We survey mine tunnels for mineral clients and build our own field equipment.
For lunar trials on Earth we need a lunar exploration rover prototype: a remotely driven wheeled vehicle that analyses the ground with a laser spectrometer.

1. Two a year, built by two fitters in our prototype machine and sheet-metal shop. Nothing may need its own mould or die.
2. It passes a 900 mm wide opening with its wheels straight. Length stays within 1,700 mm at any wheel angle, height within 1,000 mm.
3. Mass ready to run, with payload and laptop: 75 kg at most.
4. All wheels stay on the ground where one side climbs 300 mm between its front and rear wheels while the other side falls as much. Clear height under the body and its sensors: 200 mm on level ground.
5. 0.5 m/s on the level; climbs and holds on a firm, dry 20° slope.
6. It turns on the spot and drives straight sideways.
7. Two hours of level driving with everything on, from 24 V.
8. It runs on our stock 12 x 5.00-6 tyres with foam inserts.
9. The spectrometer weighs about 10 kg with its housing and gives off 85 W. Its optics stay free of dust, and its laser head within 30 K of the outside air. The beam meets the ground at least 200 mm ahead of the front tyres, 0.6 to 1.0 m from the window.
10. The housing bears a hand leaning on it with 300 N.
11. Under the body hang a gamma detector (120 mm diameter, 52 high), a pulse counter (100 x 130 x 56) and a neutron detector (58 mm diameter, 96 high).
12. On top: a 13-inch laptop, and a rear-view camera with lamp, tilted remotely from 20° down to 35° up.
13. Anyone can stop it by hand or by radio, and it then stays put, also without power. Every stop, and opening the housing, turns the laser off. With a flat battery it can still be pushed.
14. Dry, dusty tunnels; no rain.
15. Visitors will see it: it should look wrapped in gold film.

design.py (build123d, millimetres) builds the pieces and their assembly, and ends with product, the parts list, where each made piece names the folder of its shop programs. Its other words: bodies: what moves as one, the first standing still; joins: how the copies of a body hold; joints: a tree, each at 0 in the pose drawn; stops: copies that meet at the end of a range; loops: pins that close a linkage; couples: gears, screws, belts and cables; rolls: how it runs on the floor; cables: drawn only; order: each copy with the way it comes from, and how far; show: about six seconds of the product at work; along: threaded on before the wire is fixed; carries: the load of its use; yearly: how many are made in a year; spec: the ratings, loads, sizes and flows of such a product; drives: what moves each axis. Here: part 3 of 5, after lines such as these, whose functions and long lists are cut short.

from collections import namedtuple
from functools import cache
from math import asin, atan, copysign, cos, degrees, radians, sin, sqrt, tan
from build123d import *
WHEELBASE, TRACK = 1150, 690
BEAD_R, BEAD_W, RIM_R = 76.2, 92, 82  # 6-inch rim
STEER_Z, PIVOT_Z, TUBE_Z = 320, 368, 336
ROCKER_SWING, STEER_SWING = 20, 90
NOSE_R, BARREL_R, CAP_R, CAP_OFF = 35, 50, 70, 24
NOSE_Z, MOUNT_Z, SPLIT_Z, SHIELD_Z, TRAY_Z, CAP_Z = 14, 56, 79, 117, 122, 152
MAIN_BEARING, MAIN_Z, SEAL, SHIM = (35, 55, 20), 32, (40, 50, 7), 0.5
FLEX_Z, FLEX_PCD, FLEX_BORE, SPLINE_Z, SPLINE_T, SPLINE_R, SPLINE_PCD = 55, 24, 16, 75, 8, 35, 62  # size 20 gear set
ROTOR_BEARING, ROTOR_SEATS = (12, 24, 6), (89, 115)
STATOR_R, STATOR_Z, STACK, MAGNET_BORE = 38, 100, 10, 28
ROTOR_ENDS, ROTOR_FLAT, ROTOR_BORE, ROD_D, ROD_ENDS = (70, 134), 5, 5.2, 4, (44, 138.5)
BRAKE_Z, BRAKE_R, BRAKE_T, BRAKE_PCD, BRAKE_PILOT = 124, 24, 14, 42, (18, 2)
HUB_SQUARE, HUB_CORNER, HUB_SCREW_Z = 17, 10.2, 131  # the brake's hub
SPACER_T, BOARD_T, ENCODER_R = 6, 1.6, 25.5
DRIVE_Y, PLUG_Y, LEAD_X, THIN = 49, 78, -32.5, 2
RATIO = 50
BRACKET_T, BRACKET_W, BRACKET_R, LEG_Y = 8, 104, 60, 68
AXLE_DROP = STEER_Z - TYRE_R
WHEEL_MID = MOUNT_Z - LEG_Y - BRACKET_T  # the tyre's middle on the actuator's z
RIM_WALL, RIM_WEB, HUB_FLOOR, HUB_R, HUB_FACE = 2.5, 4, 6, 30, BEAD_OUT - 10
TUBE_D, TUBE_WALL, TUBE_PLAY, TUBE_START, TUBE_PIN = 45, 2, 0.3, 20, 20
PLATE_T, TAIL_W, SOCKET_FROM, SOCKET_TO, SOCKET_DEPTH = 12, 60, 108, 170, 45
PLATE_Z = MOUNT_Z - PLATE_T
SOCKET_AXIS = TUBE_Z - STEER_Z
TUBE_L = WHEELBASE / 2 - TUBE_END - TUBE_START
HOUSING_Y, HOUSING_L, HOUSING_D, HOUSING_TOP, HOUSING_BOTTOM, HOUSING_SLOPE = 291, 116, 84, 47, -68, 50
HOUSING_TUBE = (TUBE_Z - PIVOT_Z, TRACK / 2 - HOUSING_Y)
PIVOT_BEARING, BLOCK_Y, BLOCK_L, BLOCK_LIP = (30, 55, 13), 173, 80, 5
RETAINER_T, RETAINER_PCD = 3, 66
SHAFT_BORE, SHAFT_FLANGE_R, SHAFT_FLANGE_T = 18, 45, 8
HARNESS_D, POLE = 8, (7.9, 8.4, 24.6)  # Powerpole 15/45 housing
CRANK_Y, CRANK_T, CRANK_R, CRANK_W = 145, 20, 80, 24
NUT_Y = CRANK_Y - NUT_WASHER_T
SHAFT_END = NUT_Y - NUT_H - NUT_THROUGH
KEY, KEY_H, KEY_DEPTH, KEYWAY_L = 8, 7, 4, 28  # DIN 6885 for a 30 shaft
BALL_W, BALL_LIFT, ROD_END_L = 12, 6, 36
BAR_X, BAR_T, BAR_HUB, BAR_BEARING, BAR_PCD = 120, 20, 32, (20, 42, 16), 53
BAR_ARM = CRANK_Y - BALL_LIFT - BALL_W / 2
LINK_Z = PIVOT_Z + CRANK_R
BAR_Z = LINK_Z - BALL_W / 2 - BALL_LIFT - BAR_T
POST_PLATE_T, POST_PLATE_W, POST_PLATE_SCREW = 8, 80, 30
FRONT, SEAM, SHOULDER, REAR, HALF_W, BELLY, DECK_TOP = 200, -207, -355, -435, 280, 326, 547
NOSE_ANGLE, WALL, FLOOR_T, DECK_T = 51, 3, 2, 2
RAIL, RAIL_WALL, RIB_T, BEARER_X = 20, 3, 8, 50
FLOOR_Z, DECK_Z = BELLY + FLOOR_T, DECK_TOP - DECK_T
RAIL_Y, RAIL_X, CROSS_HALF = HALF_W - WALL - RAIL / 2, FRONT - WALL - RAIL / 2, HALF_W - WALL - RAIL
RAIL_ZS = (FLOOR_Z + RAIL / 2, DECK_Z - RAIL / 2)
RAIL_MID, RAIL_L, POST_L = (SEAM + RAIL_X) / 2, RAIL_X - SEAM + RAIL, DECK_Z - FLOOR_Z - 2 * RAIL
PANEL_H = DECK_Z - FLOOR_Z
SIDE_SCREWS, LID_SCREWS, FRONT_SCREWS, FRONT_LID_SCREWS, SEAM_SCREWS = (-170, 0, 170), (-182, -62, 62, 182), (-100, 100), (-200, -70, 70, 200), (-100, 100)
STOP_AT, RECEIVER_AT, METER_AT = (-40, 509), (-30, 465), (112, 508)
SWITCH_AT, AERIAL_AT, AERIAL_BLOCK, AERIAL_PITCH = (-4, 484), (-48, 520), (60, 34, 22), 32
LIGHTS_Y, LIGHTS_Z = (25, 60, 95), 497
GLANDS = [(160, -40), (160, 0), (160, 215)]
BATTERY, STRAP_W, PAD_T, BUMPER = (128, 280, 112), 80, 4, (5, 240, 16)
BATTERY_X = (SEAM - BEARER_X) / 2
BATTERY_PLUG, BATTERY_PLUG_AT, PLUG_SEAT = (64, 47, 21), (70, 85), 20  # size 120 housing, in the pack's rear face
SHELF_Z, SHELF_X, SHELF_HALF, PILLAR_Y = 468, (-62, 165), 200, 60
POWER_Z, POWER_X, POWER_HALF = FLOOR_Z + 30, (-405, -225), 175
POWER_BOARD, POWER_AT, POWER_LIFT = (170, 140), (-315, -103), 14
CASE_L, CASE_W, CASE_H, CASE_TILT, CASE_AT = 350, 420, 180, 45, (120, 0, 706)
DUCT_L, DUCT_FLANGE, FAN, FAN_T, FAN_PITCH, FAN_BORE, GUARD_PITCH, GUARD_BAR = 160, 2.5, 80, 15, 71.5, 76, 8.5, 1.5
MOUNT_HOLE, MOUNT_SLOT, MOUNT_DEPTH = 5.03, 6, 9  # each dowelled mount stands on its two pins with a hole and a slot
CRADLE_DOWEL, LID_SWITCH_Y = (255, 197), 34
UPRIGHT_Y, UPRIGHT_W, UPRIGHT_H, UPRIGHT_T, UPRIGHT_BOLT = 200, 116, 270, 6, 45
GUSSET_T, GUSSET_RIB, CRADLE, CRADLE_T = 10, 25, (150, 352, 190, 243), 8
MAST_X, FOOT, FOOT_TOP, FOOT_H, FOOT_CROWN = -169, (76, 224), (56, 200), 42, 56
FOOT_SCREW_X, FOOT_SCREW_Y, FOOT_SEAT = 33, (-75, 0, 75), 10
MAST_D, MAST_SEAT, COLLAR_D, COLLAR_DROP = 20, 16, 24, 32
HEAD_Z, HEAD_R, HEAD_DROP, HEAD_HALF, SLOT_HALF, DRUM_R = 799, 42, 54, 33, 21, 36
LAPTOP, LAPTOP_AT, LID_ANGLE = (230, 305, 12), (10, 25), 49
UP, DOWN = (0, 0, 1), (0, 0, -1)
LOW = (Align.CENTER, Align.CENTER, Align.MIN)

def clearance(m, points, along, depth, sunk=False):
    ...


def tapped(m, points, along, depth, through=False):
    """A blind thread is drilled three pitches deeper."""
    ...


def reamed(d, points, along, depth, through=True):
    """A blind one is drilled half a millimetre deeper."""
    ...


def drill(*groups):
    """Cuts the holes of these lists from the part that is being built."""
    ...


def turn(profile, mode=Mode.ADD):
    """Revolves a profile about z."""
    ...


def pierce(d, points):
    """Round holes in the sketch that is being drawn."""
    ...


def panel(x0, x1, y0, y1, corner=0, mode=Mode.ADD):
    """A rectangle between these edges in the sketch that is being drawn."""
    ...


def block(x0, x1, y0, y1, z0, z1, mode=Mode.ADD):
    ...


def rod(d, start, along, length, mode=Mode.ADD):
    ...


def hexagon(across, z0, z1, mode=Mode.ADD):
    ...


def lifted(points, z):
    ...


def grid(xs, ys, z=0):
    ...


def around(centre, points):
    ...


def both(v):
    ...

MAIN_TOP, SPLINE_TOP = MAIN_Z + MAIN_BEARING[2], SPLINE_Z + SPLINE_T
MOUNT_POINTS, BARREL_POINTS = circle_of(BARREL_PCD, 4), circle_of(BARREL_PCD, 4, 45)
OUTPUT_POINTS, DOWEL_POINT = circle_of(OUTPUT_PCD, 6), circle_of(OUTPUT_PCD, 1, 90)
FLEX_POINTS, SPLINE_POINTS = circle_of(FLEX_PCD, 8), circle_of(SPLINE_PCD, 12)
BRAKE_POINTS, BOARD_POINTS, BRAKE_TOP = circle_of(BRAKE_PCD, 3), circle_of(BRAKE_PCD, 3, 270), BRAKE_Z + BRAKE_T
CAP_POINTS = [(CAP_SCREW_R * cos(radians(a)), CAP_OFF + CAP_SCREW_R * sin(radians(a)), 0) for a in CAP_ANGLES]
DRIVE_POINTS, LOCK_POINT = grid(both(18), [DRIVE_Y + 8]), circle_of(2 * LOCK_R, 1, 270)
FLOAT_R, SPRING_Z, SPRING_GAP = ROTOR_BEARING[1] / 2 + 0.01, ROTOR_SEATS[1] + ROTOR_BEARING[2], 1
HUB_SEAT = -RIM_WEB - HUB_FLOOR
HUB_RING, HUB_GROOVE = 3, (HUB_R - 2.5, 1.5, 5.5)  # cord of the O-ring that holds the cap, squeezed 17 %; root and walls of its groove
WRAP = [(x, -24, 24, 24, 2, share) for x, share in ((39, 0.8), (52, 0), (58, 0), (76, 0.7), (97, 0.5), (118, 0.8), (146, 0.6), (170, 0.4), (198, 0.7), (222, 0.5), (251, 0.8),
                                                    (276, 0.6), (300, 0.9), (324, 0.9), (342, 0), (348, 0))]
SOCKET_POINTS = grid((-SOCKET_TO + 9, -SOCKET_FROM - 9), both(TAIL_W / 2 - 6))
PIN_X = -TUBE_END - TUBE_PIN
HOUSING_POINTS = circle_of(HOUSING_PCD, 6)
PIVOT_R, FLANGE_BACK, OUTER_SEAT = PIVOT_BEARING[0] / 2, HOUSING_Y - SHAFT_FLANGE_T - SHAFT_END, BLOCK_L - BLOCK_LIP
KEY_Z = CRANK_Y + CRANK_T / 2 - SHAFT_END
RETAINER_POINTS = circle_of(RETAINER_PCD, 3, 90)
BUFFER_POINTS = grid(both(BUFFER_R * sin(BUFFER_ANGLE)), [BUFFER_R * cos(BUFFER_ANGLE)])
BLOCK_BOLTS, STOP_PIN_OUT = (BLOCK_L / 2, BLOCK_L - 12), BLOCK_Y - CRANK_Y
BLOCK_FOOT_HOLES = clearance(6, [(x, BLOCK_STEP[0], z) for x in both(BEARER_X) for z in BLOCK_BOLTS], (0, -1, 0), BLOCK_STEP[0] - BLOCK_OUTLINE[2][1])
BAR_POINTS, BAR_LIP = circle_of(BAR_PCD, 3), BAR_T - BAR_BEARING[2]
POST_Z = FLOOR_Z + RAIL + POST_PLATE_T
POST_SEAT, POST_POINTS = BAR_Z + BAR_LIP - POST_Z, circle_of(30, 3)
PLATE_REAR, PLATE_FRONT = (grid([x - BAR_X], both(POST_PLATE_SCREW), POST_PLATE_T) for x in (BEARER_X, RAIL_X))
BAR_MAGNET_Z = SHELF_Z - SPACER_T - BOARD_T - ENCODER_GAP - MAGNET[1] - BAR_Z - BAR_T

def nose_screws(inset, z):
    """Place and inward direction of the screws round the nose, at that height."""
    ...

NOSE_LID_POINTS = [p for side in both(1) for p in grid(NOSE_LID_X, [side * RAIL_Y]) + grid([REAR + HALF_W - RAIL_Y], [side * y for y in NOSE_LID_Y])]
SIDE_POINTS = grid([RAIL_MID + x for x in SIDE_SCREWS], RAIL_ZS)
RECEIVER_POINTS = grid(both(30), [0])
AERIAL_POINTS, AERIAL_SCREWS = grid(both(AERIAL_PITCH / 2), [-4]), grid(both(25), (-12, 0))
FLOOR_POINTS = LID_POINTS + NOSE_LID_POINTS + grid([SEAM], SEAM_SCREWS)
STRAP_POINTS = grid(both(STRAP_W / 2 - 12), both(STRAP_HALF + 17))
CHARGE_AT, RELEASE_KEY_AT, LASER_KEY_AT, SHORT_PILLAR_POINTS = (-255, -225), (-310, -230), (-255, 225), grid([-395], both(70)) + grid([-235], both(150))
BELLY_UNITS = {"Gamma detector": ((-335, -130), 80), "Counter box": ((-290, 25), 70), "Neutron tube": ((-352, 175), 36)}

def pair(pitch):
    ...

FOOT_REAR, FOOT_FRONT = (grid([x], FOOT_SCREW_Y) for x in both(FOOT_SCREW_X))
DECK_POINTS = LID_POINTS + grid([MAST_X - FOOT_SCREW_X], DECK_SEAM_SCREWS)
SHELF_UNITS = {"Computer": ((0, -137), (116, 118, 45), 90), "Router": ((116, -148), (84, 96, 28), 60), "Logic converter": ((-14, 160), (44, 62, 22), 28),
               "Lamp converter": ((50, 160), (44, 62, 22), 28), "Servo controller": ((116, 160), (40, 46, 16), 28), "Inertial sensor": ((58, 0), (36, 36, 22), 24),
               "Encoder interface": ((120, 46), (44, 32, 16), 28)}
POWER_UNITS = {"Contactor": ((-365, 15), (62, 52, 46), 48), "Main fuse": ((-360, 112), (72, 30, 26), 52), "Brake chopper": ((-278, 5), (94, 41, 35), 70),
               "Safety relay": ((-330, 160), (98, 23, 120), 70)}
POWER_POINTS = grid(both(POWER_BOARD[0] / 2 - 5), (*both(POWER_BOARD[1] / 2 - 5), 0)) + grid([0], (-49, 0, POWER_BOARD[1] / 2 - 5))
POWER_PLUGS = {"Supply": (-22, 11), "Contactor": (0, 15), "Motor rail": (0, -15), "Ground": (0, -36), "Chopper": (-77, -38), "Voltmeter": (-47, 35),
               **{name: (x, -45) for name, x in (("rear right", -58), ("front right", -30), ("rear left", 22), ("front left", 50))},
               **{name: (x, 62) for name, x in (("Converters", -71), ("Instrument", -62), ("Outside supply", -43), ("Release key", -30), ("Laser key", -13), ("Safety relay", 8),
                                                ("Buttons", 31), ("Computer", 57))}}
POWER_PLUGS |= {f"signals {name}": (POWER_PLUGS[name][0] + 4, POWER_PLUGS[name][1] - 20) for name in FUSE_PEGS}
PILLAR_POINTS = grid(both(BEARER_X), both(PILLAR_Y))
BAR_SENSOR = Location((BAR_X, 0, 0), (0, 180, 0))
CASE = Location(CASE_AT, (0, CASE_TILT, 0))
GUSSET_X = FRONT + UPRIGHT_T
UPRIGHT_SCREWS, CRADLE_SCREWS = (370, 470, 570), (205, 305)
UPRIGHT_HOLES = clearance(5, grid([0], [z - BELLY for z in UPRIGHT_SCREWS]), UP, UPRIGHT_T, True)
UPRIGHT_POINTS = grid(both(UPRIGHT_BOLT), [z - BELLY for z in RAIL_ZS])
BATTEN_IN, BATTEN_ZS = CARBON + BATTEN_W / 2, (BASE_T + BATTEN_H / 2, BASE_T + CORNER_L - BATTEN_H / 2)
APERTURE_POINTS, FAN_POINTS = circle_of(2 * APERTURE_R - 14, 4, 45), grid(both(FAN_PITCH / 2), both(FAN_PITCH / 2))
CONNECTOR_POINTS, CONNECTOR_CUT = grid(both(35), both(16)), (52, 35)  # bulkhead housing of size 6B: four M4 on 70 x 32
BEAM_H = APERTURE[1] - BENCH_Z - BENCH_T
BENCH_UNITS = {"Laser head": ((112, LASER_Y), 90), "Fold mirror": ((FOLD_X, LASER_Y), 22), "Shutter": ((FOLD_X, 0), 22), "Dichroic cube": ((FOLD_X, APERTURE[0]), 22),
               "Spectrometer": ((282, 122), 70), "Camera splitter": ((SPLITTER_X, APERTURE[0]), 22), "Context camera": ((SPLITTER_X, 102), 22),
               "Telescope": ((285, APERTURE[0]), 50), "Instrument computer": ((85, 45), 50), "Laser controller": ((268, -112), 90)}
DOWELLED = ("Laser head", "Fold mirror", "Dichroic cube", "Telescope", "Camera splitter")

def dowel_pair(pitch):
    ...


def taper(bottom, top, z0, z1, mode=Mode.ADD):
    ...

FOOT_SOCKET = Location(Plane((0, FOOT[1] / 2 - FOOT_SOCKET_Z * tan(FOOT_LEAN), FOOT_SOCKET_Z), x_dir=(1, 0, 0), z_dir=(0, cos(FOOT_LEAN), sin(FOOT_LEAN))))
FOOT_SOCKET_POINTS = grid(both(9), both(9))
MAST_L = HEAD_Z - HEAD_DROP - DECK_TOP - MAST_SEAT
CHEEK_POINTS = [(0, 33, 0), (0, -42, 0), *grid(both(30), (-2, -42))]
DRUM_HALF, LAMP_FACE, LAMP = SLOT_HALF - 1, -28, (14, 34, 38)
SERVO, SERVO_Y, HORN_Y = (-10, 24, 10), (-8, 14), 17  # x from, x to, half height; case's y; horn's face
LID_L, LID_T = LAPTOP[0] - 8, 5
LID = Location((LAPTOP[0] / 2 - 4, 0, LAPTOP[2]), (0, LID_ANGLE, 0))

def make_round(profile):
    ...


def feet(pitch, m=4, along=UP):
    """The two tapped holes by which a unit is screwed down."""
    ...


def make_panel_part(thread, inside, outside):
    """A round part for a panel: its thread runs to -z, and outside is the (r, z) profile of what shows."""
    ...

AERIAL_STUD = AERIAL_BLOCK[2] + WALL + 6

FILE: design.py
def make_optic(name):
    """The units on the optical plate; the beam runs BEAM_H above it."""
    pitch = BENCH_UNITS[name][1]
    with BuildPart() as part:
        block(*both(pitch / 2 + 7), -15, 15, 0, 12)
        block(*both(pitch / 2 - 3), -8, 8, 12, BEAM_H - (19 if name == "Fold mirror" else 14))
        if name == "Laser head":
            block(*both(pitch / 2 + 7), -15, 15, 12, BEAM_H - 30)  # the solid riser carries its heat down
            block(-62, 58, -28, 28, BEAM_H - 30, BEAM_H + 22)
            rod(22, (58, 0, BEAM_H), (1, 0, 0), 12)
        elif name == "Fold mirror":
            rod(40, (0, 0, BEAM_H), (1, -1, 0), 9)
            block(3, 8, -8, -3, BEAM_H - 24, BEAM_H - 12)
            for start in ((3, -3, BEAM_H + 13), (12, 6, BEAM_H)):  # its two adjusting screws
                rod(8, start, (1, -1, 0), 18)
        elif name == "Shutter":
            block(-16, 16, -8, 8, BEAM_H - 20, BEAM_H + 16)
            rod(12, (0, -8, BEAM_H), (0, 1, 0), 16, Mode.SUBTRACT)
        elif name == "Dichroic cube":
            block(-20, 20, -20, 20, BEAM_H - 20, BEAM_H + 20)
            rod(24, (-20, 0, BEAM_H), (-1, 0, 0), 19)
            rod(30, (0, 20, BEAM_H), (0, 1, 0), 26)  # beam dump
        elif name == "Camera splitter":
            block(-15, 15, -15, 15, BEAM_H - 15, BEAM_H + 15)
            rod(18, (-15, 0, BEAM_H), (-1, 0, 0), 14)
            rod(24, (0, 15, BEAM_H), (0, 1, 0), 7)
        elif name == "Telescope":
            rod(44, (-55, 0, BEAM_H), (1, 0, 0), 40)
            rod(76, (-20, 0, BEAM_H), (1, 0, 0), 72)
            rod(66, (48, 0, BEAM_H), (1, 0, 0), 4, Mode.SUBTRACT)
            block(-15, 25, -58, -30, BEAM_H - 12, BEAM_H + 12)  # focus motor
        else:
            block(-15, 15, -12, 18, BEAM_H - 15, BEAM_H + 15)
            rod(24, (0, -12, BEAM_H), (0, -1, 0), 22)
        drill(feet(pitch))
        if name in DOWELLED:  # the hole places it; the slot points at the hole, and only clocks it
            hole, slot = dowel_pair(pitch)
            drill(reamed(MOUNT_HOLE, [hole], UP, MOUNT_DEPTH, False))
            with BuildSketch(Plane(slot, x_dir=Vector(slot) - Vector(hole), z_dir=UP)):
                SlotOverall(MOUNT_SLOT, MOUNT_HOLE)
            extrude(amount=MOUNT_DEPTH, mode=Mode.SUBTRACT)
    return part.part


FAN_HOLES = tapped(4, FAN_POINTS, UP, FAN_T, True)


def make_fan():
    with BuildPart() as part:
        with BuildSketch():
            RectangleRounded(FAN, FAN, 4)
            Circle(FAN_BORE / 2, mode=Mode.SUBTRACT)
            Circle(16)
        extrude(amount=FAN_T)
        with PolarLocations(27, 4):
            Box(24, 3, 2, align=LOW)
        drill(FAN_HOLES)
    return part.part


def make_purge_port():
    with BuildPart() as part:
        add(make_panel_part(16, 10, [(12, 0), (12, 5), (14.5, 5, 0.5), (14.5, 22, 1.5)]))
        with Locations((0, 0, 5)), PolarLocations(15, 16):
            Cylinder(1.5, 17, align=LOW, mode=Mode.SUBTRACT)
    return part.part


def make_grommet(bore):
    """For a 7 mm hole."""
    return make_round([(bore / 2, -3), (3.75, -3, 0.4), (3.75, 0), (4.8, 0), (4.8, 1), (bore / 2, 1, 0.4)])


def make_key_switch():
    return make_panel_part(16, 30, [(9.5, 0), (9.5, 3, 1), (6, 3), (6, 8, 0.5)])


def make_lid_switch():
    """Switch and magnet have the same case."""
    with BuildPart() as part:
        block(*both(4.5), *both(14), -8, 0)
    return part.part


def make_case_connector():
    """Bulkhead housing with its insert, hood, locking lever and gland; z points away from the panel."""
    with BuildPart() as part:
        with BuildSketch():
            RectangleRounded(80, 43, 4)
        extrude(amount=4)
        block(*both(CONNECTOR_CUT[0] / 2 - 2), *both(CONNECTOR_CUT[1] / 2 - 1), -10, 0)
        taper((59, 42), (59, 42), 4, 28)
        taper((60, 43), (52, 39), 28, 80)
        hexagon(26, 80, 86)
        turn([(0, 86), (12.5, 86), (12.5, 97), (9, 103), (0, 103)])
        with BuildSketch(Plane.YZ):
            Polygon((4, 12), (28, 10), (33, 20), (33, 56), (26, 60), (22, 44), (4, 38), align=None)
        lever = extrude(amount=31, both=True, mode=Mode.PRIVATE)
        add(lever.cut(Solid.make_box(50, 40, 40, Plane((-25, 0, 29)))))
        drill(clearance(4, CONNECTOR_POINTS, UP, 4))
    return part.part


def make_mast_socket():
    """With its plug."""
    with BuildPart() as part:
        with BuildSketch():
            RectangleRounded(25, 25, 3)
            pierce(3.2, FOOT_SOCKET_POINTS)
        extrude(amount=2)
        turn([(0, -12), (6, -12, 0.5), (6, 0), (7.5, 0), (7.5, 5), (6, 5), (6, 12, 1), (0, 12)])
    return part.part


def make_laptop():
    with BuildPart() as part:
        with BuildSketch():
            RectangleRounded(*LAPTOP[:2], 10)
        extrude(amount=LAPTOP[2])
        block(-25, 85, -135, 135, LAPTOP[2] - 1, LAPTOP[2], Mode.SUBTRACT)
        with Locations((30, 0, LAPTOP[2] - 1)), GridLocations(20, 19, 5, 14):
            Box(16, 15, 0.8, align=LOW)
        block(-100, -36, -50, 50, LAPTOP[2] - 0.4, LAPTOP[2], Mode.SUBTRACT)
        with BuildSketch(Plane(LID)):
            panel(-LID_L, 2, *both(LAPTOP[1] / 2), 8)
        extrude(amount=LID_T)
        with Locations(LID):
            block(12 - LID_L, -28, *both(LAPTOP[1] / 2 - 8), 0, 0.5, Mode.SUBTRACT)
    return part.part


def make_lamp_module():
    with BuildPart() as part:
        block(LAMP_FACE - 1, LAMP_FACE + LAMP[0], *both(LAMP[1] / 2), *both(LAMP[2] / 2))
        rod(20, (LAMP_FACE, 0, 6), (-1, 0, 0), 4)
        rod(11, (LAMP_FACE, 0, -11), (-1, 0, 0), 4)
    return part.part


HORN_HOLES = tapped(3, [(0, HORN_Y, 0)], (0, -1, 0), 9)


def make_servo(horn):
    with BuildPart() as part:
        if horn:
            rod(16, (0, SERVO_Y[1] + 0.3, 0), (0, 1, 0), HORN_Y - SERVO_Y[1] - 0.3)
            rod(7, (0, 2, 0), (0, 1, 0), SERVO_Y[1])
            drill(HORN_HOLES)
        else:
            block(*SERVO[:2], *SERVO_Y, *both(SERVO[2]))
            rod(7.1, (0, 1.9, 0), (0, 1, 0), SERVO_Y[1], Mode.SUBTRACT)
    return part.part


# ---------------------------------------------------------------- where each copy stands, and the order of assembly
PLACES, BODIES, JOINS, ORDER, CABLES, JOINTS, COUPLES, DRIVES, STOPS, LOOPS, WHEELS = {}, {"body": []}, [], [], [], [], [], [], [], [], []
FORE, AFT, LEFT, RIGHT = (1, 0, 0), (-1, 0, 0), (0, 1, 0), (0, -1, 0)


def at(origin, z_dir=UP, x_dir=None):
    return Location(Plane(origin, x_dir=x_dir or (FORE if abs(z_dir[0]) < 0.1 else Vector(UP).cross(Vector(z_dir))), z_dir=z_dir))


def numbers(v):
    return [round(c, 4) for c in v]


class Group:
    """A sub-assembly: its pieces are placed in its own frame, in the order in which they go in."""

    def __init__(self, name=None, frame=Location(), body="body"):
        self.name, self.frame, self.body, self.steps = name, frame, body, [] if name else ORDER

    def point(self, p):
        return numbers((self.frame * Location(tuple(p))).position)

    def way(self, v):
        return numbers((self.frame * Location(tuple(v))).position - self.frame.position)

    def copy(self, piece, place=Location(), body=None):
        PLACES.setdefault(piece, []).append(self.frame * (place if isinstance(place, Location) else Location(place)))
        name = f"{piece}-{len(PLACES[piece])}"
        BODIES.setdefault(body or self.body, []).append(name)
        return name

    def step(self, names, way, travel):
        self.steps.append({"put": names, "from": self.way(way), "travel": travel} if self.steps else {"put": names})
        return names

    def by(self, *path):
        """The last step comes along these straight moves, from its place outward."""
        self.steps[-1] = {"put": self.steps[-1]["put"], "path": list(path)}

    def put(self, piece, place=Location(), way=UP, travel=40, body=None, **joins):
        """One copy; glue=, press=, snap= or weld= name the copies that it is joined to."""
        name, = self.step([self.copy(piece, place, body)], way, travel)
        for how, others in joins.items():
            JOINS.extend([name, other, how] for other in ([others] if isinstance(others, str) else others))
        return name

    def several(self, piece, places, way=UP, travel=40, body=None, press=None):
        names = self.step([self.copy(piece, place, body) for place in places], way, travel)
        JOINS.extend([name, press, "press"] for name in names if press)
        return names

    def screws(self, piece, points, along, on=Location(), body=None, travel=0):
        """Screws that go in along that direction, with their heads at these points of the frame `on`."""
        back = tuple(-c for c in along)
        way = (on * Location(back)).position - on.position
        return self.several(piece, [on * at(p, back) for p in points], way, travel or float(piece.rpartition("x")[2]) + 5, body)

    def bearing(self, kind, place, way, travel, housing, turning):
        outer, inner = self.step([self.copy(f"{kind} outer ring", place), self.copy(f"{kind} inner ring", place, turning)], way, travel)
        if housing:
            JOINS.append([outer, housing, "press"])
        return inner

    def panel_part(self, piece, nut, origin, out, wall):
        """A switch, lamp or gland from outside, and its nut from inside."""
        back = tuple(-c for c in out)
        name = self.put(piece, at(origin, out), out, 60)
        self.put(nut, at(Vector(origin) + Vector(back) * wall, back), back, 50 if nut == "Panel nut M22" else 30)
        return name

    def tie(self, piece, place, *held):
        name = self.copy(piece, place)
        self.steps.append({"put": [name], "in_place": "tied"})
        JOINS.extend([name, other, "tie"] for other in held)

    def add(self, group, way, travel):
        self.steps.append({"group": group.name, "steps": group.steps})
        self.step([f"@{group.name}"], way, travel)

    def cable(self, d, finish, *points):
        """Through points of this frame; a name among them changes the body that carries the rest."""
        body, through = self.body, []
        for p in points:
            if isinstance(p, str):
                body = p
            else:
                through.append((body, Vector(self.point(p))))
        steps = [(b[1] - a[1]) for a, b in zip(through, through[1:])]
        ways = [steps[0], *[a / a.length * b.length + b / b.length * a.length if max(a.length, b.length) < 3 * min(a.length, b.length) else max(a, b, key=lambda v: v.length)
                            for a, b in zip(steps, steps[1:])], steps[-1]]
        CABLES.append({"d": d, "finish": finish, "through": [[body, numbers(p), numbers(way.normalized())] for (body, p), way in zip(through, ways)]})


BLACK, RED, YELLOW, WHITE = "black rubber", "#b02018 plastic", "#d8c832 plastic", "white plastic"


def plug_at(name, dx=2.5, height=12):
    """Where a lead leaves that plug of the power board."""
    x, y = POWER_PLUGS[name]
    return POWER_AT[0] + x + dx, POWER_AT[1] + y, POWER_Z + POWER_LIFT + BOARD_T + height


def to_plug(name, dx=2.5, height=12):
    """The last two points of a lead that comes down into it."""
    x, y, z = plug_at(name, dx, height)
    return (x + 4, y + 8, z + 36), (x, y, z)

def actuator(joint, frame, fixed, turning, axis, **limits):
    """One actuator with its joint, gearing and drive."""
    rotor = f"{joint} rotor"
    g = Group(f"{joint} actuator", frame, fixed)
    housing = g.put("Gear housing")
    main_ring = g.bearing("Output bearing", (0, 0, MAIN_Z), UP, 50, housing, turning)
    g.put("Shaft seal", (0, 0, NOSE_Z), DOWN, 15, press=housing)
    output = Group(f"{joint} output", frame, turning)  # the dowel is pressed in while the flange's back lies on the anvil
    shaft = output.put("Output shaft", press=main_ring)
    output.put("Dowel 5x16", Location(DOWEL_POINT[0]) * Location((0, 0, -7.5)), DOWN, 15, press=shaft)
    g.add(output, DOWN, 50)
    g.put("Outer shim", (0, 0, MAIN_TOP), travel=30)
    g.put("Inner shim", (0, 0, MAIN_TOP), travel=30, body=turning)
    g.put("Bearing sleeve", travel=30)
    g.put("Clamp ring", travel=30, body=turning)
    flexspline = g.put("Flexspline", travel=30, body=turning)
    g.screws("Cap screw M5x16", lifted(FLEX_POINTS, FLEX_Z + 4), DOWN, body=turning)
    g.put("Circular spline", travel=12)
    g.screws("Cap screw M3x16", lifted(SPLINE_POINTS, SPLINE_TOP), DOWN)
    sensing = g.put("Encoder rod", body=turning, glue=shaft)

    motor = Group(f"{joint} motor", frame, fixed)
    motor_housing = motor.put("Motor housing")
    lower = motor.bearing("Rotor bearing", (0, 0, ROTOR_SEATS[0]), UP, 30, motor_housing, rotor)
    stator = motor.put("Stator", travel=25, glue=motor_housing)
    spindle = Group(f"{joint} spindle", frame, fixed)  # bush and upper bearing are pressed while the bare shaft stands on the anvil
    rotor_shaft = spindle.put("Rotor shaft", body=rotor)
    spindle.put("Rod bush", at((0, 0, ROTOR_ENDS[1]), DOWN), travel=12, body=rotor, press=rotor_shaft)
    upper = spindle.bearing("Rotor bearing", (0, 0, ROTOR_SEATS[1]), UP, 30, None, rotor)
    magnets = spindle.put("Magnet ring", body=rotor, glue=rotor_shaft)
    motor.add(spindle, UP, 50)
    generator = motor.put("Wave generator", way=DOWN, travel=20, body=rotor, glue=rotor_shaft)  # retaining compound fills the flat's play
    g.add(motor, UP, 75)
    JOINS.extend([[lower, rotor_shaft, "press"], [upper, rotor_shaft, "press"]])
    g.put("Wave spring", (0, 0, SPRING_Z), travel=25)
    g.put("End shield", travel=30)

    pod = Group(f"{joint} pod", frame, fixed)
    tray = pod.put("Pod tray", (0, 0, TRAY_Z))
    pod.put("Lead bush", (LEAD_X, 0, BRAKE_Z), travel=10, press=tray)
    pod.put("Servo drive", (0, 0, BRAKE_Z))
    pod.screws("Button screw M3x6", lifted(DRIVE_POINTS, TRAY_Z), UP)
    pod.panel_part("Harness connector", "Panel nut M20", (0, PLUG_Y, TRAY_Z), DOWN, THIN)
    g.add(pod, UP, 55)
    g.screws("Cap screw M4x55", lifted(BARREL_POINTS, BRAKE_Z), DOWN)
    g.put("Brake hub", travel=20, body=rotor)
    g.screws("Set screw M3x3", [(ROTOR_FLAT + 3, 0, HUB_SCREW_Z)], AFT, body=rotor)
    g.step([g.copy("Brake body"), g.copy("Brake disc", body=rotor)], UP, 25)
    g.screws("Cap screw M3x20", lifted(BRAKE_POINTS, BRAKE_TOP), DOWN)
    target = Group(f"{joint} magnet", frame, turning)
    target.put("Encoder magnet", (0, 0, ROD_ENDS[1]), travel=10, glue=target.put("Magnet holder", glue=sensing))
    g.add(target, UP, 10)
    board_top = BRAKE_TOP + SPACER_T + BOARD_T
    g.several("Board pillar", lifted(BOARD_POINTS, BRAKE_TOP), travel=10)
    g.put("Encoder board", Location((0, 0, board_top), (0, 180, 0)), travel=10)
    g.screws("Button screw M3x5", lifted(BOARD_POINTS, board_top), DOWN)
    g.put("Pod gasket", (0, CAP_OFF, BRAKE_Z), travel=30, glue=tray)
    g.put("Pod cap", (0, CAP_OFF, BRAKE_Z), travel=35)
    g.screws("Tapping screw 2.9x9.5", lifted(CAP_POINTS, TRAY_Z), UP)
    if limits:
        g.put("Lock pin", LOCK_POINT[0], DOWN, 25, turning, glue=shaft)

    for x, d, colour in ((-4.5, 3.5, RED), (4.5, 3.5, BLACK), (0, 3, WHITE)):
        g.cable(d, colour, (x, PLUG_Y, 131), (x, PLUG_Y - 3, 139), (x, PLUG_Y - 12, 143), (x, DRIVE_Y + 2, 140))
    g.cable(4, BLACK, (LEAD_X + 1, 0, STATOR_Z + STACK + 4), (LEAD_X, 0, BRAKE_Z + 2), (LEAD_X, 6, 137), (-28, 20, 141), (-17, DRIVE_Y - 11, 139))
    g.cable(1.6, RED, (8, 22.6, 131), (10, 29, 131), (12, DRIVE_Y - 13, 131))
    g.cable(2, WHITE, (0, 22, 141.8), (0, 30, 141), (0, DRIVE_Y - 11, 140))

    centre = g.point((0, 0, 0))
    JOINTS.append({"name": joint, "type": "hinge", "on": fixed, "moves": turning, "at": centre, "axis": axis, **limits})
    JOINTS.append({"name": rotor, "type": "hinge", "on": fixed, "moves": rotor, "at": g.point((0, 0, STATOR_Z)), "axis": axis})
    COUPLES.append({"follows": rotor, "drive": joint, "ratio": -RATIO, "between": [generator, flexspline], "unit": True})
    # 0.5 Nm at the drive's 8 A and 1 Nm at its 16 A, through 50:1 at 70 %; the brake holds 30 Nm
    DRIVES.append({"joint": joint, "by": [stator, magnets], "rated": 17, "peak": 35, "speed": 60 if limits else 210, "brake": True})
    return g, motor_housing


def corner(rocker, side, end, tube):
    """Socket, steering unit, bracket and wheel at one end of a rocker."""
    name = f"{'front' if end > 0 else 'rear'} {'left' if side > 0 else 'right'}"
    fork, wheel, axis = f"{name} fork", f"{name} wheel", (end * WHEELBASE / 2, side * TRACK / 2, STEER_Z)
    upright = at(axis, UP, (-side, 0, 0))  # +y inboard
    axle = at((0, LEG_Y + BRACKET_T - MOUNT_Z, -AXLE_DROP), LEFT, AFT)  # +z inboard, +y up
    hand = -side * end  # +1 where the tube lies toward -x of the steering unit

    knuckle = Group(f"{name} knuckle", at(axis, UP, (end, 0, 0)), rocker.body)
    knuckle.put("Tube socket", (0, 0, SOCKET_AXIS), glue=tube)
    knuckle.put("Steering plate", (0, 0, PLATE_Z))
    knuckle.screws("Cap screw M5x20", lifted(SOCKET_POINTS, MOUNT_Z), DOWN)
    g = Group(rocker.name, upright, rocker.body)
    g.steps = rocker.steps
    g.add(knuckle, (hand, 0, 0), SOCKET_DEPTH + 5)
    g.screws("Cap screw M6x20", [(hand * PIN_X, 0, MOUNT_Z)], DOWN)
    steering, _ = actuator(f"{name} steering", upright, rocker.body, fork, UP, range=[-STEER_SWING, STEER_SWING])
    g.add(steering, UP, 70)
    g.screws("Cap screw M5x25", lifted(MOUNT_POINTS, PLATE_Z), UP)
    g.put("Wheel bracket", way=DOWN, travel=15, body=fork)
    g.screws("Countersunk screw M5x20", lifted(OUTPUT_POINTS, -BRACKET_T), UP, body=fork)

    drive, barrel = actuator(f"{name} drive", upright * axle, fork, wheel, LEFT)
    drive.tie("Sleeve tie", Location(), drive.put("Drive sleeve", way=DOWN, travel=110, glue=barrel))
    g.add(drive, LEFT, 70)
    g.screws("Cap screw M5x20", lifted(MOUNT_POINTS, MOUNT_Z - BRACKET_T), UP, axle, fork)
    tyred = Group(f"{name} tyred wheel", upright * axle, wheel)
    tyre = tyred.put("Tyre", (0, 0, WHEEL_MID), DOWN, BEAD_W + 5, press=tyred.put("Rim"))
    spokes = tyred.put("Spoke ring", way=DOWN, travel=75)
    g.add(tyred, RIGHT, 60)
    g.screws("Cap screw M5x20", lifted(OUTPUT_POINTS, HUB_SEAT), UP, axle, wheel)
    cap = Group(f"{name} hub cap", upright * axle * Location((0, 0, HUB_FACE)), wheel)
    lid, o_ring = cap.put("Hub cap"), cap.copy("Hub ring", (0, 0, sum(HUB_GROOVE[1:]) / 2))
    cap.steps.append({"put": [o_ring], "in_place": "opened"})
    JOINS.extend([[o_ring, lid, "press"], [o_ring, spokes, "press"]])
    g.add(cap, RIGHT, 15)
    WHEELS.append([f"{name} drive", tyre])

    kind = "A" if hand > 0 else "B"
    inner = g.put(f"Inner shroud {kind}", way=LEFT, travel=110)
    outer = g.put(f"Outer shroud {kind}", way=RIGHT, travel=70)
    g.tie("Neck tie", Location(), inner, outer)
    g.tie("Waist tie", Location(), inner, outer)
    g.tie("Boot tie", Location((0, 0, 0), (0, 0, 90 - 90 * hand)), inner, outer)

    plug, lane = TRAY_Z - 22, end * 4.3
    into_plug = [(-SOCKET_FROM - 6, 0, SOCKET_AXIS), (-89, 0, SOCKET_AXIS + 12), (-80, 0, PLATE_Z + 8), (-65, 12, 76), (-55, 42, 92), (-32, 70, plug), (-10, PLUG_Y, plug)]
    over = side * 20 + end * 6  # where it crosses the battery
    breakout, poles = to_plug(name, POLE[0] / 2, POLE[2])
    x, y, z = plug_at(f"signals {name}", 0, 8)
    rover.cable(4, BLACK, breakout, (x + 2, y + 15, z + 49), (x, y + 6, z + 30), (x, y + 6, z))  # the harness's signal cores
    rover.cable(HARNESS_D, BLACK, poles, breakout, (plug_at(name)[0] + 36, -100 + over, 458), (-205, over - 8, 460), (-130, over, 457),
                (-70, over, 455), (-34 + end * 5, over + side * 6, 432), (lane - 6, side * 58, 382), (lane, side * 102, PIVOT_Z),
                rocker.body, (lane, side * SHAFT_END, PIVOT_Z), (lane, side * (HOUSING_Y + 8), PIVOT_Z), (lane, side * 328, 358), (end * 22, side * 343, 346), (end * 55, axis[1], TUBE_Z + 2),
                (end * 250, axis[1], TUBE_Z), *[g.point((hand * x, y, z)) for x, y, z in into_plug])
    # The loop hangs free between two plugs that face each other at 45 degrees: it is 315 long, and full lock takes 265.
    lower = LEG_Y + BRACKET_T + plug - MOUNT_Z
    loop = [(6, PLUG_Y, plug - 6), (30, 76, 77), (62, 68, 69), (97, 64, 50), fork, (100, 78, -36), (62, 102, -52), (31, lower - 2, -61), (6, lower, PLUG_Y + 6 - AXLE_DROP)]
    g.cable(12, BLACK, *[p if isinstance(p, str) else (hand * p[0], *p[1:]) for p in loop])


def pivot_of(side):
    """The name of a side's rocker, and the frame of its pivot."""
    return f"{'left' if side > 0 else 'right'} rocker", at((0, 0, PIVOT_Z), (0, side, 0), (-side, 0, 0))


def pivot_seat(side):
    """Gives the buffers that the rocker will meet."""
    rocker, pivot = pivot_of(side)
    seat = Group(f"{rocker} pivot", pivot * Location((0, 0, BLOCK_Y)))
    housing = seat.put("Pivot block")
    seat.bearing("Pivot bearing", (0, 0, OUTER_SEAT - PIVOT_BEARING[2]), DOWN, 80, housing, rocker)
    seat.put("Outer spacer", (0, 0, PIVOT_BEARING[2]), DOWN, 70)
    seat.put("Inner spacer", (0, 0, PIVOT_BEARING[2]), DOWN, 70, rocker)
    seat.bearing("Pivot bearing", (0, 0, 0), DOWN, 20, housing, rocker)
    seat.put("Retainer", (0, 0, -RETAINER_T), DOWN, 10)
    seat.screws("Button screw M4x10", lifted(RETAINER_POINTS, -RETAINER_T), UP)
    pins = seat.several("Stop pin", lifted(BUFFER_POINTS, -STOP_PIN_OUT), DOWN, 25, press=housing)
    buffers = [seat.put("Stop bush", (x, y, -STOP_PIN_OUT), DOWN, 25, press=pin) for (x, y, _), pin in zip(BUFFER_POINTS, pins)]
    rover.add(seat, UP, 230)
    rover.screws("Cap screw M6x65", [h.at for h in BLOCK_FOOT_HOLES], RIGHT, seat.frame, travel=200)
    return buffers


def rocker_side(side, buffers):
    rocker, pivot = pivot_of(side)
    g = Group(rocker, pivot, rocker)
    hub = g.put("Rocker housing", (0, 0, HOUSING_Y))
    shaft = g.put("Pivot shaft", (0, 0, SHAFT_END), DOWN, 10)
    g.screws("Countersunk screw M6x20", lifted(HOUSING_POINTS, HOUSING_Y - SHAFT_FLANGE_T), UP)
    g.put("Dust ring", at((0, 0, HOUSING_Y - SHAFT_FLANGE_T), DOWN), DOWN, FLANGE_BACK + 5, glue=shaft)
    for end in (1, -1):
        way = (-side * end, 0, 0)
        root = at((way[0] * TUBE_START, HOUSING_TUBE[0], TRACK / 2), LEFT, way)
        tube = g.put("Rocker tube", root, way, 45, glue=hub)
        sleeve = g.put("Tube sleeve", root, way, TUBE_L, glue=tube)
        for band in (WRAP[1], WRAP[-2]):
            g.tie("Tube tie", root * Location((band[0] - WRAP[1][0], 0, 0)), sleeve)
        g.screws("Button screw M6x16", [(way[0] * (TUBE_START + TUBE_PIN), HOUSING_BOTTOM, TRACK / 2)], LEFT)
        corner(g, side, end, tube)
    rover.add(g, (0, side, 0), 160)

    inside = Group(None, pivot, rocker)
    inside.put("Crank spacer", (0, 0, CRANK_Y + CRANK_T), DOWN, 51)
    for up in both(1):
        inside.put("Key", Location((0, up * (PIVOT_R - KEY_DEPTH), SHAFT_END + KEY_Z), (0, 0, 90 - 90 * up)))
        inside.by([0, 0, 8 * up], [0, -side * 45, 0], [0, 0, 220])
    crank = inside.put("Crank", (0, 0, CRANK_Y), DOWN, 42)
    inside.put("Nut washer", (0, 0, NUT_Y), DOWN, 22)
    inside.put("Lock nut", at((0, 0, NUT_Y), DOWN), DOWN, 20)
    JOINTS.append({"name": rocker, "type": "hinge", "on": "body", "moves": rocker, "at": [0, side * HOUSING_Y, PIVOT_Z], "axis": LEFT, "range": [-ROCKER_SWING, ROCKER_SWING], "holds_by": "load"})
    STOPS.extend({"joint": rocker, "at": sign * side * ROCKER_SWING, "between": [crank, buffer]} for sign, buffer in zip((1, -1), buffers))


def differential():
    rover.several("Crush sleeve", grid([RAIL_X], both(POST_PLATE_SCREW), FLOOR_Z + RAIL_WALL))
    rover.by([0, 0, 25], [-30, 0, 0], [0, 0, 210])
    g = Group("differential", Location((BAR_X, 0, 0)))
    g.put("Post plate", (0, 0, POST_Z - POST_PLATE_T))
    post = g.put("Bar post", (0, 0, POST_Z))
    g.screws("Cap screw M6x20", lifted(POST_POINTS, POST_Z - POST_PLATE_T), UP)
    bar, top = Group("bar", g.frame, "bar"), BAR_Z + BAR_T
    JOINS.append([bar.bearing("Bar bearing", (0, 0, BAR_Z + BAR_LIP), UP, 20, bar.put("Differential bar", (0, 0, BAR_Z)), "body"), post, "press"])
    g.add(bar, UP, 25)
    g.put("Large washer M8", (0, 0, top))
    g.screws("Button screw M8x16", [(0, 0, top + 2)], DOWN)
    cap = g.put("Bar cap", (0, 0, top), body="bar")
    g.screws("Button screw M4x12", lifted(BAR_POINTS, top + 4), DOWN, body="bar")
    g.put("Encoder magnet", (0, 0, top + BAR_MAGNET_Z), body="bar", glue=cap)
    rover.add(g, UP, 220)
    rover.by([0, 0, 15], [-24, 0, 0], [0, 0, 210])
    rover.screws("Cap screw M5x20", around((BAR_X, 0), PLATE_REAR), DOWN, Location((0, 0, POST_Z)))
    rover.screws("Button screw M5x30", grid([RAIL_X], both(POST_PLATE_SCREW), BELLY), UP)
    JOINTS.append({"name": "bar", "type": "hinge", "on": "body", "moves": "bar", "at": [BAR_X, 0, BAR_Z], "axis": UP})


def link(side):
    name, y = "left" if side > 0 else "right", side * BAR_ARM
    rocker, inward, stud = f"{name} rocker", (0, -side, 0), BAR_X / 2 + 35
    g = Group(f"{name} link", Location((0, y, LINK_Z)), f"{name} link")
    g.put("Link rod", at((stud, 0, 0), FORE))
    for x, way, place, body in ((ROD_END_L, AFT, at((0, 0, 0), inward), rocker), (BAR_X - ROD_END_L - 4, FORE, at((BAR_X, 0, 0), UP, AFT), "bar")):
        g.put("Thin nut M8", at((x, 0, 0), FORE), way, 20)
        g.step([g.copy("Rod end", place), g.copy("Rod end ball", place, body)], way, 15)
    rover.put("Ball spacer", at((0, side * CRANK_Y, LINK_Z), inward), inward, 10, rocker)
    rover.put("Ball spacer", (BAR_X, y, BAR_Z + BAR_T), body="bar")
    rover.add(g, UP, 120)
    rover.screws("Cap screw M8x35", [(0, y - side * BALL_W / 2, LINK_Z)], (0, side, 0), body=rocker)
    rover.screws("Cap screw M8x35", [(BAR_X, y, LINK_Z + BALL_W / 2)], DOWN, body="bar")
    JOINTS.append({"name": g.body, "type": "ball", "on": rocker, "moves": g.body, "at": [0, y, LINK_Z], "axis": FORE})
    LOOPS.append({"type": "ball", "between": [g.body, "bar"], "at": [BAR_X, y, LINK_Z], "axis": UP})


def body_frame():
    """TIG welded; the beads are dressed flush where floor, panels and pivot blocks lie, and the holes are drilled after."""
    across, flipped = (UP, RIGHT), (DOWN, LEFT)
    low, high = RAIL_ZS
    bottom = [rover.put("Side rail", at((RAIL_MID, RAIL_Y, low), DOWN, AFT)), rover.put("Side rail", at((RAIL_MID, -RAIL_Y, low), DOWN, FORE))]
    rover.put("Front rail", at((RAIL_X, 0, low), *flipped), weld=bottom)
    seam = rover.put("Seam rail", at((SEAM, 0, low), *flipped), weld=bottom)
    for x in both(BEARER_X):
        rover.put("Bearer", at((x, 0, low), *across), weld=bottom)
    posts = [[rover.put("Frame post", at((x, side * RAIL_Y, (low + high) / 2), (0, -side, 0), UP), weld=rail) for x in (SEAM, RAIL_X)] for side, rail in zip((1, -1), bottom)]
    top = [rover.put("Side rail", at((RAIL_MID, side * RAIL_Y, high), UP, (side, 0, 0)), weld=under) for side, under in zip((1, -1), posts)]
    rover.put("Top rail", at((RAIL_X, 0, high), *across), weld=top)
    rover.put("Mast rail", at((SEAM, 0, high), *across), weld=top)
    rover.put("Nose rib", (0, 0, FLOOR_Z), AFT, weld=bottom)
    rover.put("Nose rib", (0, 0, DECK_Z - RIB_T), AFT, weld=top)

    floor = Group("floor")
    sheet = floor.put("Floor", (0, 0, BELLY))
    floor.several("Clinch nut M4", [at((x, y, BELLY), DOWN) for x, y, _ in around((BATTERY_X, 0), STRAP_POINTS)], DOWN, 10, press=sheet)
    floor.several("Clinch nut M5", [at((x, y, BELLY), DOWN) for x, y, _ in SHORT_PILLAR_POINTS], DOWN, 10, press=sheet)
    for name, (centre, pitch) in BELLY_UNITS.items():
        floor.put(name, at((*centre, BELLY), DOWN), DOWN)
        floor.screws("Button screw M4x8", lifted(around(centre, pair(pitch)), FLOOR_Z), DOWN)
    floor.panel_part("Charge socket", "Panel nut M16", (*CHARGE_AT, BELLY), DOWN, FLOOR_T)
    floor.panel_part("Release key", "Panel nut M16", (*RELEASE_KEY_AT, BELLY), DOWN, FLOOR_T)
    floor.panel_part("Laser key", "Panel nut M16", (*LASER_KEY_AT, BELLY), DOWN, FLOOR_T)
    rover.add(floor, DOWN, 30)
    rover.screws("Button screw M3x6", lifted(FLOOR_POINTS, BELLY), UP)


def body_walls():
    left = Group("left wall")
    left.put("Left panel", at((0, HALF_W, 0), RIGHT))
    left.panel_part("Stop button", "Panel nut M22", (STOP_AT[0], HALF_W, STOP_AT[1]), LEFT, WALL)
    left.put("Voltmeter", at((METER_AT[0], HALF_W, METER_AT[1]), LEFT), LEFT, snap="Left panel-1")
    left.put("Stop receiver", at((RECEIVER_AT[0], HALF_W, RECEIVER_AT[1]), LEFT), LEFT)
    left.screws("Button screw M4x10", [(x, HALF_W - WALL, z) for x, z, _ in around(RECEIVER_AT, RECEIVER_POINTS)], LEFT)
    right = Group("right wall")
    right.put("Right panel", at((0, WALL - HALF_W, 0), RIGHT))
    right.panel_part("Main switch", "Panel nut M22", (SWITCH_AT[0], -HALF_W, SWITCH_AT[1]), RIGHT, WALL)
    aerials = at((AERIAL_AT[0], -HALF_W, AERIAL_AT[1]), RIGHT)
    right.put("Antenna block", aerials, RIGHT)
    right.screws("Button screw M3x25", lifted(AERIAL_SCREWS, AERIAL_BLOCK[2]), DOWN, aerials)
    right.several("Antenna", [aerials * Location(p) for p in lifted(AERIAL_POINTS, AERIAL_BLOCK[2])], RIGHT, AERIAL_STUD + 5)
    right.several("Thin nut M6", [aerials * at(p, DOWN) for p in lifted(AERIAL_POINTS, -WALL)], LEFT, 12)
    for wall, side in ((left, 1), (right, -1)):
        rover.add(wall, (0, side, 0), 60)
        rover.screws("Countersunk screw M3x8", [(x, side * HALF_W, z) for x, z, _ in SIDE_POINTS], (0, -side, 0))
    rover.put("Front panel", at((FRONT - WALL, 0, 0), FORE), FORE)
    rover.screws("Countersunk screw M3x8", [(FRONT, y, z) for y in FRONT_SCREWS for z in RAIL_ZS], AFT)
    nose = Group("nose wall")
    nose.put("Nose panel", (0, 0, FLOOR_Z))
    for y in LIGHTS_Y:
        nose.panel_part("Blue light", "Panel nut M16", (REAR, y, LIGHTS_Z), AFT, WALL)
    rover.add(nose, AFT, 250)
    for (x, y, _), way in nose_screws(0, 0):
        rover.screws("Countersunk screw M3x8", [(x, y, FLOOR_Z + z) for z in (RIB_T / 2, PANEL_H - RIB_T / 2)], way)


def instrument_bracket(side):
    y, rail = side * UPRIGHT_Y, CASE * Location((0, 0, -CRADLE_T))
    g, wall = Group(f"bracket {side}"), at((FRONT, y, BELLY), FORE)
    g.put("Bracket upright", wall)
    g.put("Bracket gusset", at((GUSSET_X, y + GUSSET_T / 2, BELLY), RIGHT), FORE)
    g.screws("Countersunk screw M5x16", [h.at for h in UPRIGHT_HOLES], UP, wall)
    cradle = g.put("Left cradle rail" if side > 0 else "Right cradle rail", rail)
    g.screws("Countersunk screw M5x20", grid(CRADLE_SCREWS, [y], CRADLE_T), DOWN, rail)
    g.put("Dowel 5x16", rail * Location((CRADLE_DOWEL[0], side * CRADLE_DOWEL[1], 0)), Plane(rail).z_dir, 20, press=cradle)
    rover.add(g, FORE, 30)
    rover.screws("Button screw M6x40", lifted(UPRIGHT_POINTS, UPRIGHT_T), DOWN, wall)
    for piece, depth in (("Crush sleeve", RAIL_WALL), ("Washer M6", RAIL), ("Lock nut M6", RAIL + 1.6)):
        rover.several(piece, [wall * at(p, DOWN) for p in lifted(UPRIGHT_POINTS, -WALL - depth)], AFT, 35)


def electronics():
    for x, rail in ((SEAM + (RAIL + BUMPER[0]) / 2, "Seam rail-1"), (-BEARER_X - (RAIL + BUMPER[0]) / 2, "Bearer-1")):  # each is squeezed by a tenth
        rover.put("Battery bumper", (x, 0, FLOOR_Z + RAIL / 2), glue=rail)
    pack = rover.put("Battery", (BATTERY_X, 0, FLOOR_Z), travel=230)
    strap = Group("strap", Location((BATTERY_X, 0, FLOOR_Z)))
    strap.put("Foam pad", (0, 0, BATTERY[2] - PAD_T / 2), DOWN, glue=strap.put("Battery strap"))
    rover.add(strap, UP, 230)
    rover.screws("Button screw M4x6", lifted(STRAP_POINTS, THIN), DOWN, strap.frame)
    rover.several("Pillar", lifted(PILLAR_POINTS, FLOOR_Z + RAIL))
    g = Group("electronics", Location((0, 0, SHELF_Z)))
    g.put("Electronics tray")
    for name, (centre, _, pitch) in SHELF_UNITS.items():
        g.put(name, (*centre, WALL))
        g.screws("Button screw M4x10", around(centre, pair(pitch)), UP)
    g.several("Board pillar", [BAR_SENSOR * Location(p) for p in BOARD_POINTS], DOWN, 10)
    g.put("Encoder board", BAR_SENSOR * Location((0, 0, SPACER_T)), DOWN)
    g.screws("Button screw M3x5", lifted(BOARD_POINTS, SPACER_T + BOARD_T), DOWN, BAR_SENSOR)
    rover.add(g, UP, 100)
    rover.screws("Button screw M5x12", lifted(PILLAR_POINTS, SHELF_Z + WALL), DOWN)

    rover.several("Short pillar", lifted(SHORT_PILLAR_POINTS, FLOOR_Z))
    g = Group("power gear", Location((0, 0, POWER_Z)))
    g.several("Standoff M3", around(POWER_AT, POWER_POINTS), DOWN, 20, press=g.put("Power tray"))
    for name, (centre, _, pitch) in POWER_UNITS.items():
        g.put(name, (*centre, WALL))
        g.screws("Button screw M4x10", around(centre, pair(pitch)), UP)
    rover.add(g, UP, 200)
    rover.screws("Button screw M5x12", lifted(SHORT_PILLAR_POINTS, POWER_Z + WALL), DOWN)
    rover.put("Power board", (*POWER_AT, POWER_Z + POWER_LIFT), travel=180)
    rover.screws("Button screw M3x6", lifted(around(POWER_AT, POWER_POINTS), POWER_Z + POWER_LIFT + BOARD_T), DOWN)
    rover.put("Battery plug", (BATTERY_X - BATTERY[0] / 2 + PLUG_SEAT, BATTERY_PLUG_AT[0], FLOOR_Z + BATTERY_PLUG_AT[1]), press=pack)
    rover.by([-50, 0, 0], [0, 0, 160])

    deck = Group("deck")
    sheet = deck.put("Deck", (0, 0, DECK_Z))
    deck.several("Clinch nut M3", [at((x, y, DECK_Z), DOWN) for x, y, _ in around((MAST_X, 0), FOOT_FRONT)], DOWN, 10, press=sheet)
    for place in GLANDS:
        deck.panel_part("Cable gland", "Panel nut M16", (*place, DECK_TOP), UP, DECK_T)
    rover.add(deck, UP, 15)
    rover.put("Nose deck", (0, 0, DECK_Z))
    rover.screws("Button screw M3x6", lifted(DECK_POINTS, DECK_TOP), DOWN)
    rover.screws("Button screw M3x8", lifted(NOSE_LID_POINTS, DECK_TOP), DOWN)
    laptop = Location((*LAPTOP_AT, DECK_TOP))
    rover.put("Screen cover", laptop * LID * Location((-LID_L - 3.5, 0, LID_T)), glue=rover.put("Laptop", laptop, glue=sheet))


def mast():
    g = Group("mast", Location((MAST_X, 0, DECK_TOP)))
    post = g.put("Mast post", (0, 0, MAST_SEAT), travel=45, glue=g.put("Mast foot"))
    collar = g.put("Mast collar", (0, 0, MAST_SEAT + MAST_L), glue=post)
    drum = Group("drum", Location((MAST_X, 0, HEAD_Z)), "lamp")
    shell = drum.put("Lamp drum")
    drum.put("Lamp and camera", way=AFT, glue=shell)
    case, horn = drum.step([drum.copy("Tilt servo"), drum.copy("Tilt servo horn", body="body")], LEFT, 35)
    JOINS.append([case, shell, "glue"])
    head = Group("head", drum.frame)
    head.put("Head yoke", glue=collar)
    head.add(drum, UP, 85)
    head.put("Servo trunnion", at((0, HORN_Y, 0), LEFT), LEFT, 20)
    head.put("Idler trunnion", at((0, -HEAD_HALF, 0), LEFT), RIGHT, 25)
    for side, screw in ((1, "Button screw M3x25"), (-1, "Button screw M3x8")):
        face = side * (HEAD_HALF + THIN)
        head.put("Head cheek", at((0, max(face, face - side * THIN), 0), RIGHT), (0, side, 0))
        head.screws("Tapping screw 2.9x9.5", [(x, face, z) for x, z, _ in CHEEK_POINTS], (0, -side, 0))
        head.screws(screw, [(0, face, 0)], (0, -side, 0))
    g.add(head, UP, 20)
    g.put("Mast socket", FOOT_SOCKET, Plane(FOOT_SOCKET).z_dir, 20)
    g.screws("Tapping screw 2.9x9.5", lifted(FOOT_SOCKET_POINTS, 2), DOWN, FOOT_SOCKET)
    rover.add(g, UP, 20)
    rover.screws("Cap screw M3x16", lifted(FOOT_REAR + FOOT_FRONT, FOOT_SEAT), DOWN, g.frame, travel=70)
    JOINTS.append({"name": "lamp tilt", "type": "hinge", "on": "body", "moves": "lamp", "at": [MAST_X, 0, HEAD_Z], "axis": LEFT, "range": [-25, 40]})
    DRIVES.append({"joint": "lamp tilt", "by": [horn, case], "rated": 0.15, "peak": 0.5, "speed": 180})


def battens(g, frame, z, way):
    g.several("End batten", [at((x, 0, z), UP, LEFT) for x in (BATTEN_IN, CASE_L - BATTEN_IN)], way, 15)
    g.several("Flank batten", grid([CASE_L / 2], both(CASE_W / 2 - BATTEN_IN), z), way, 15)
    JOINS.extend([name, frame, "glue"] for step in g.steps[-2:] for name in step["put"])
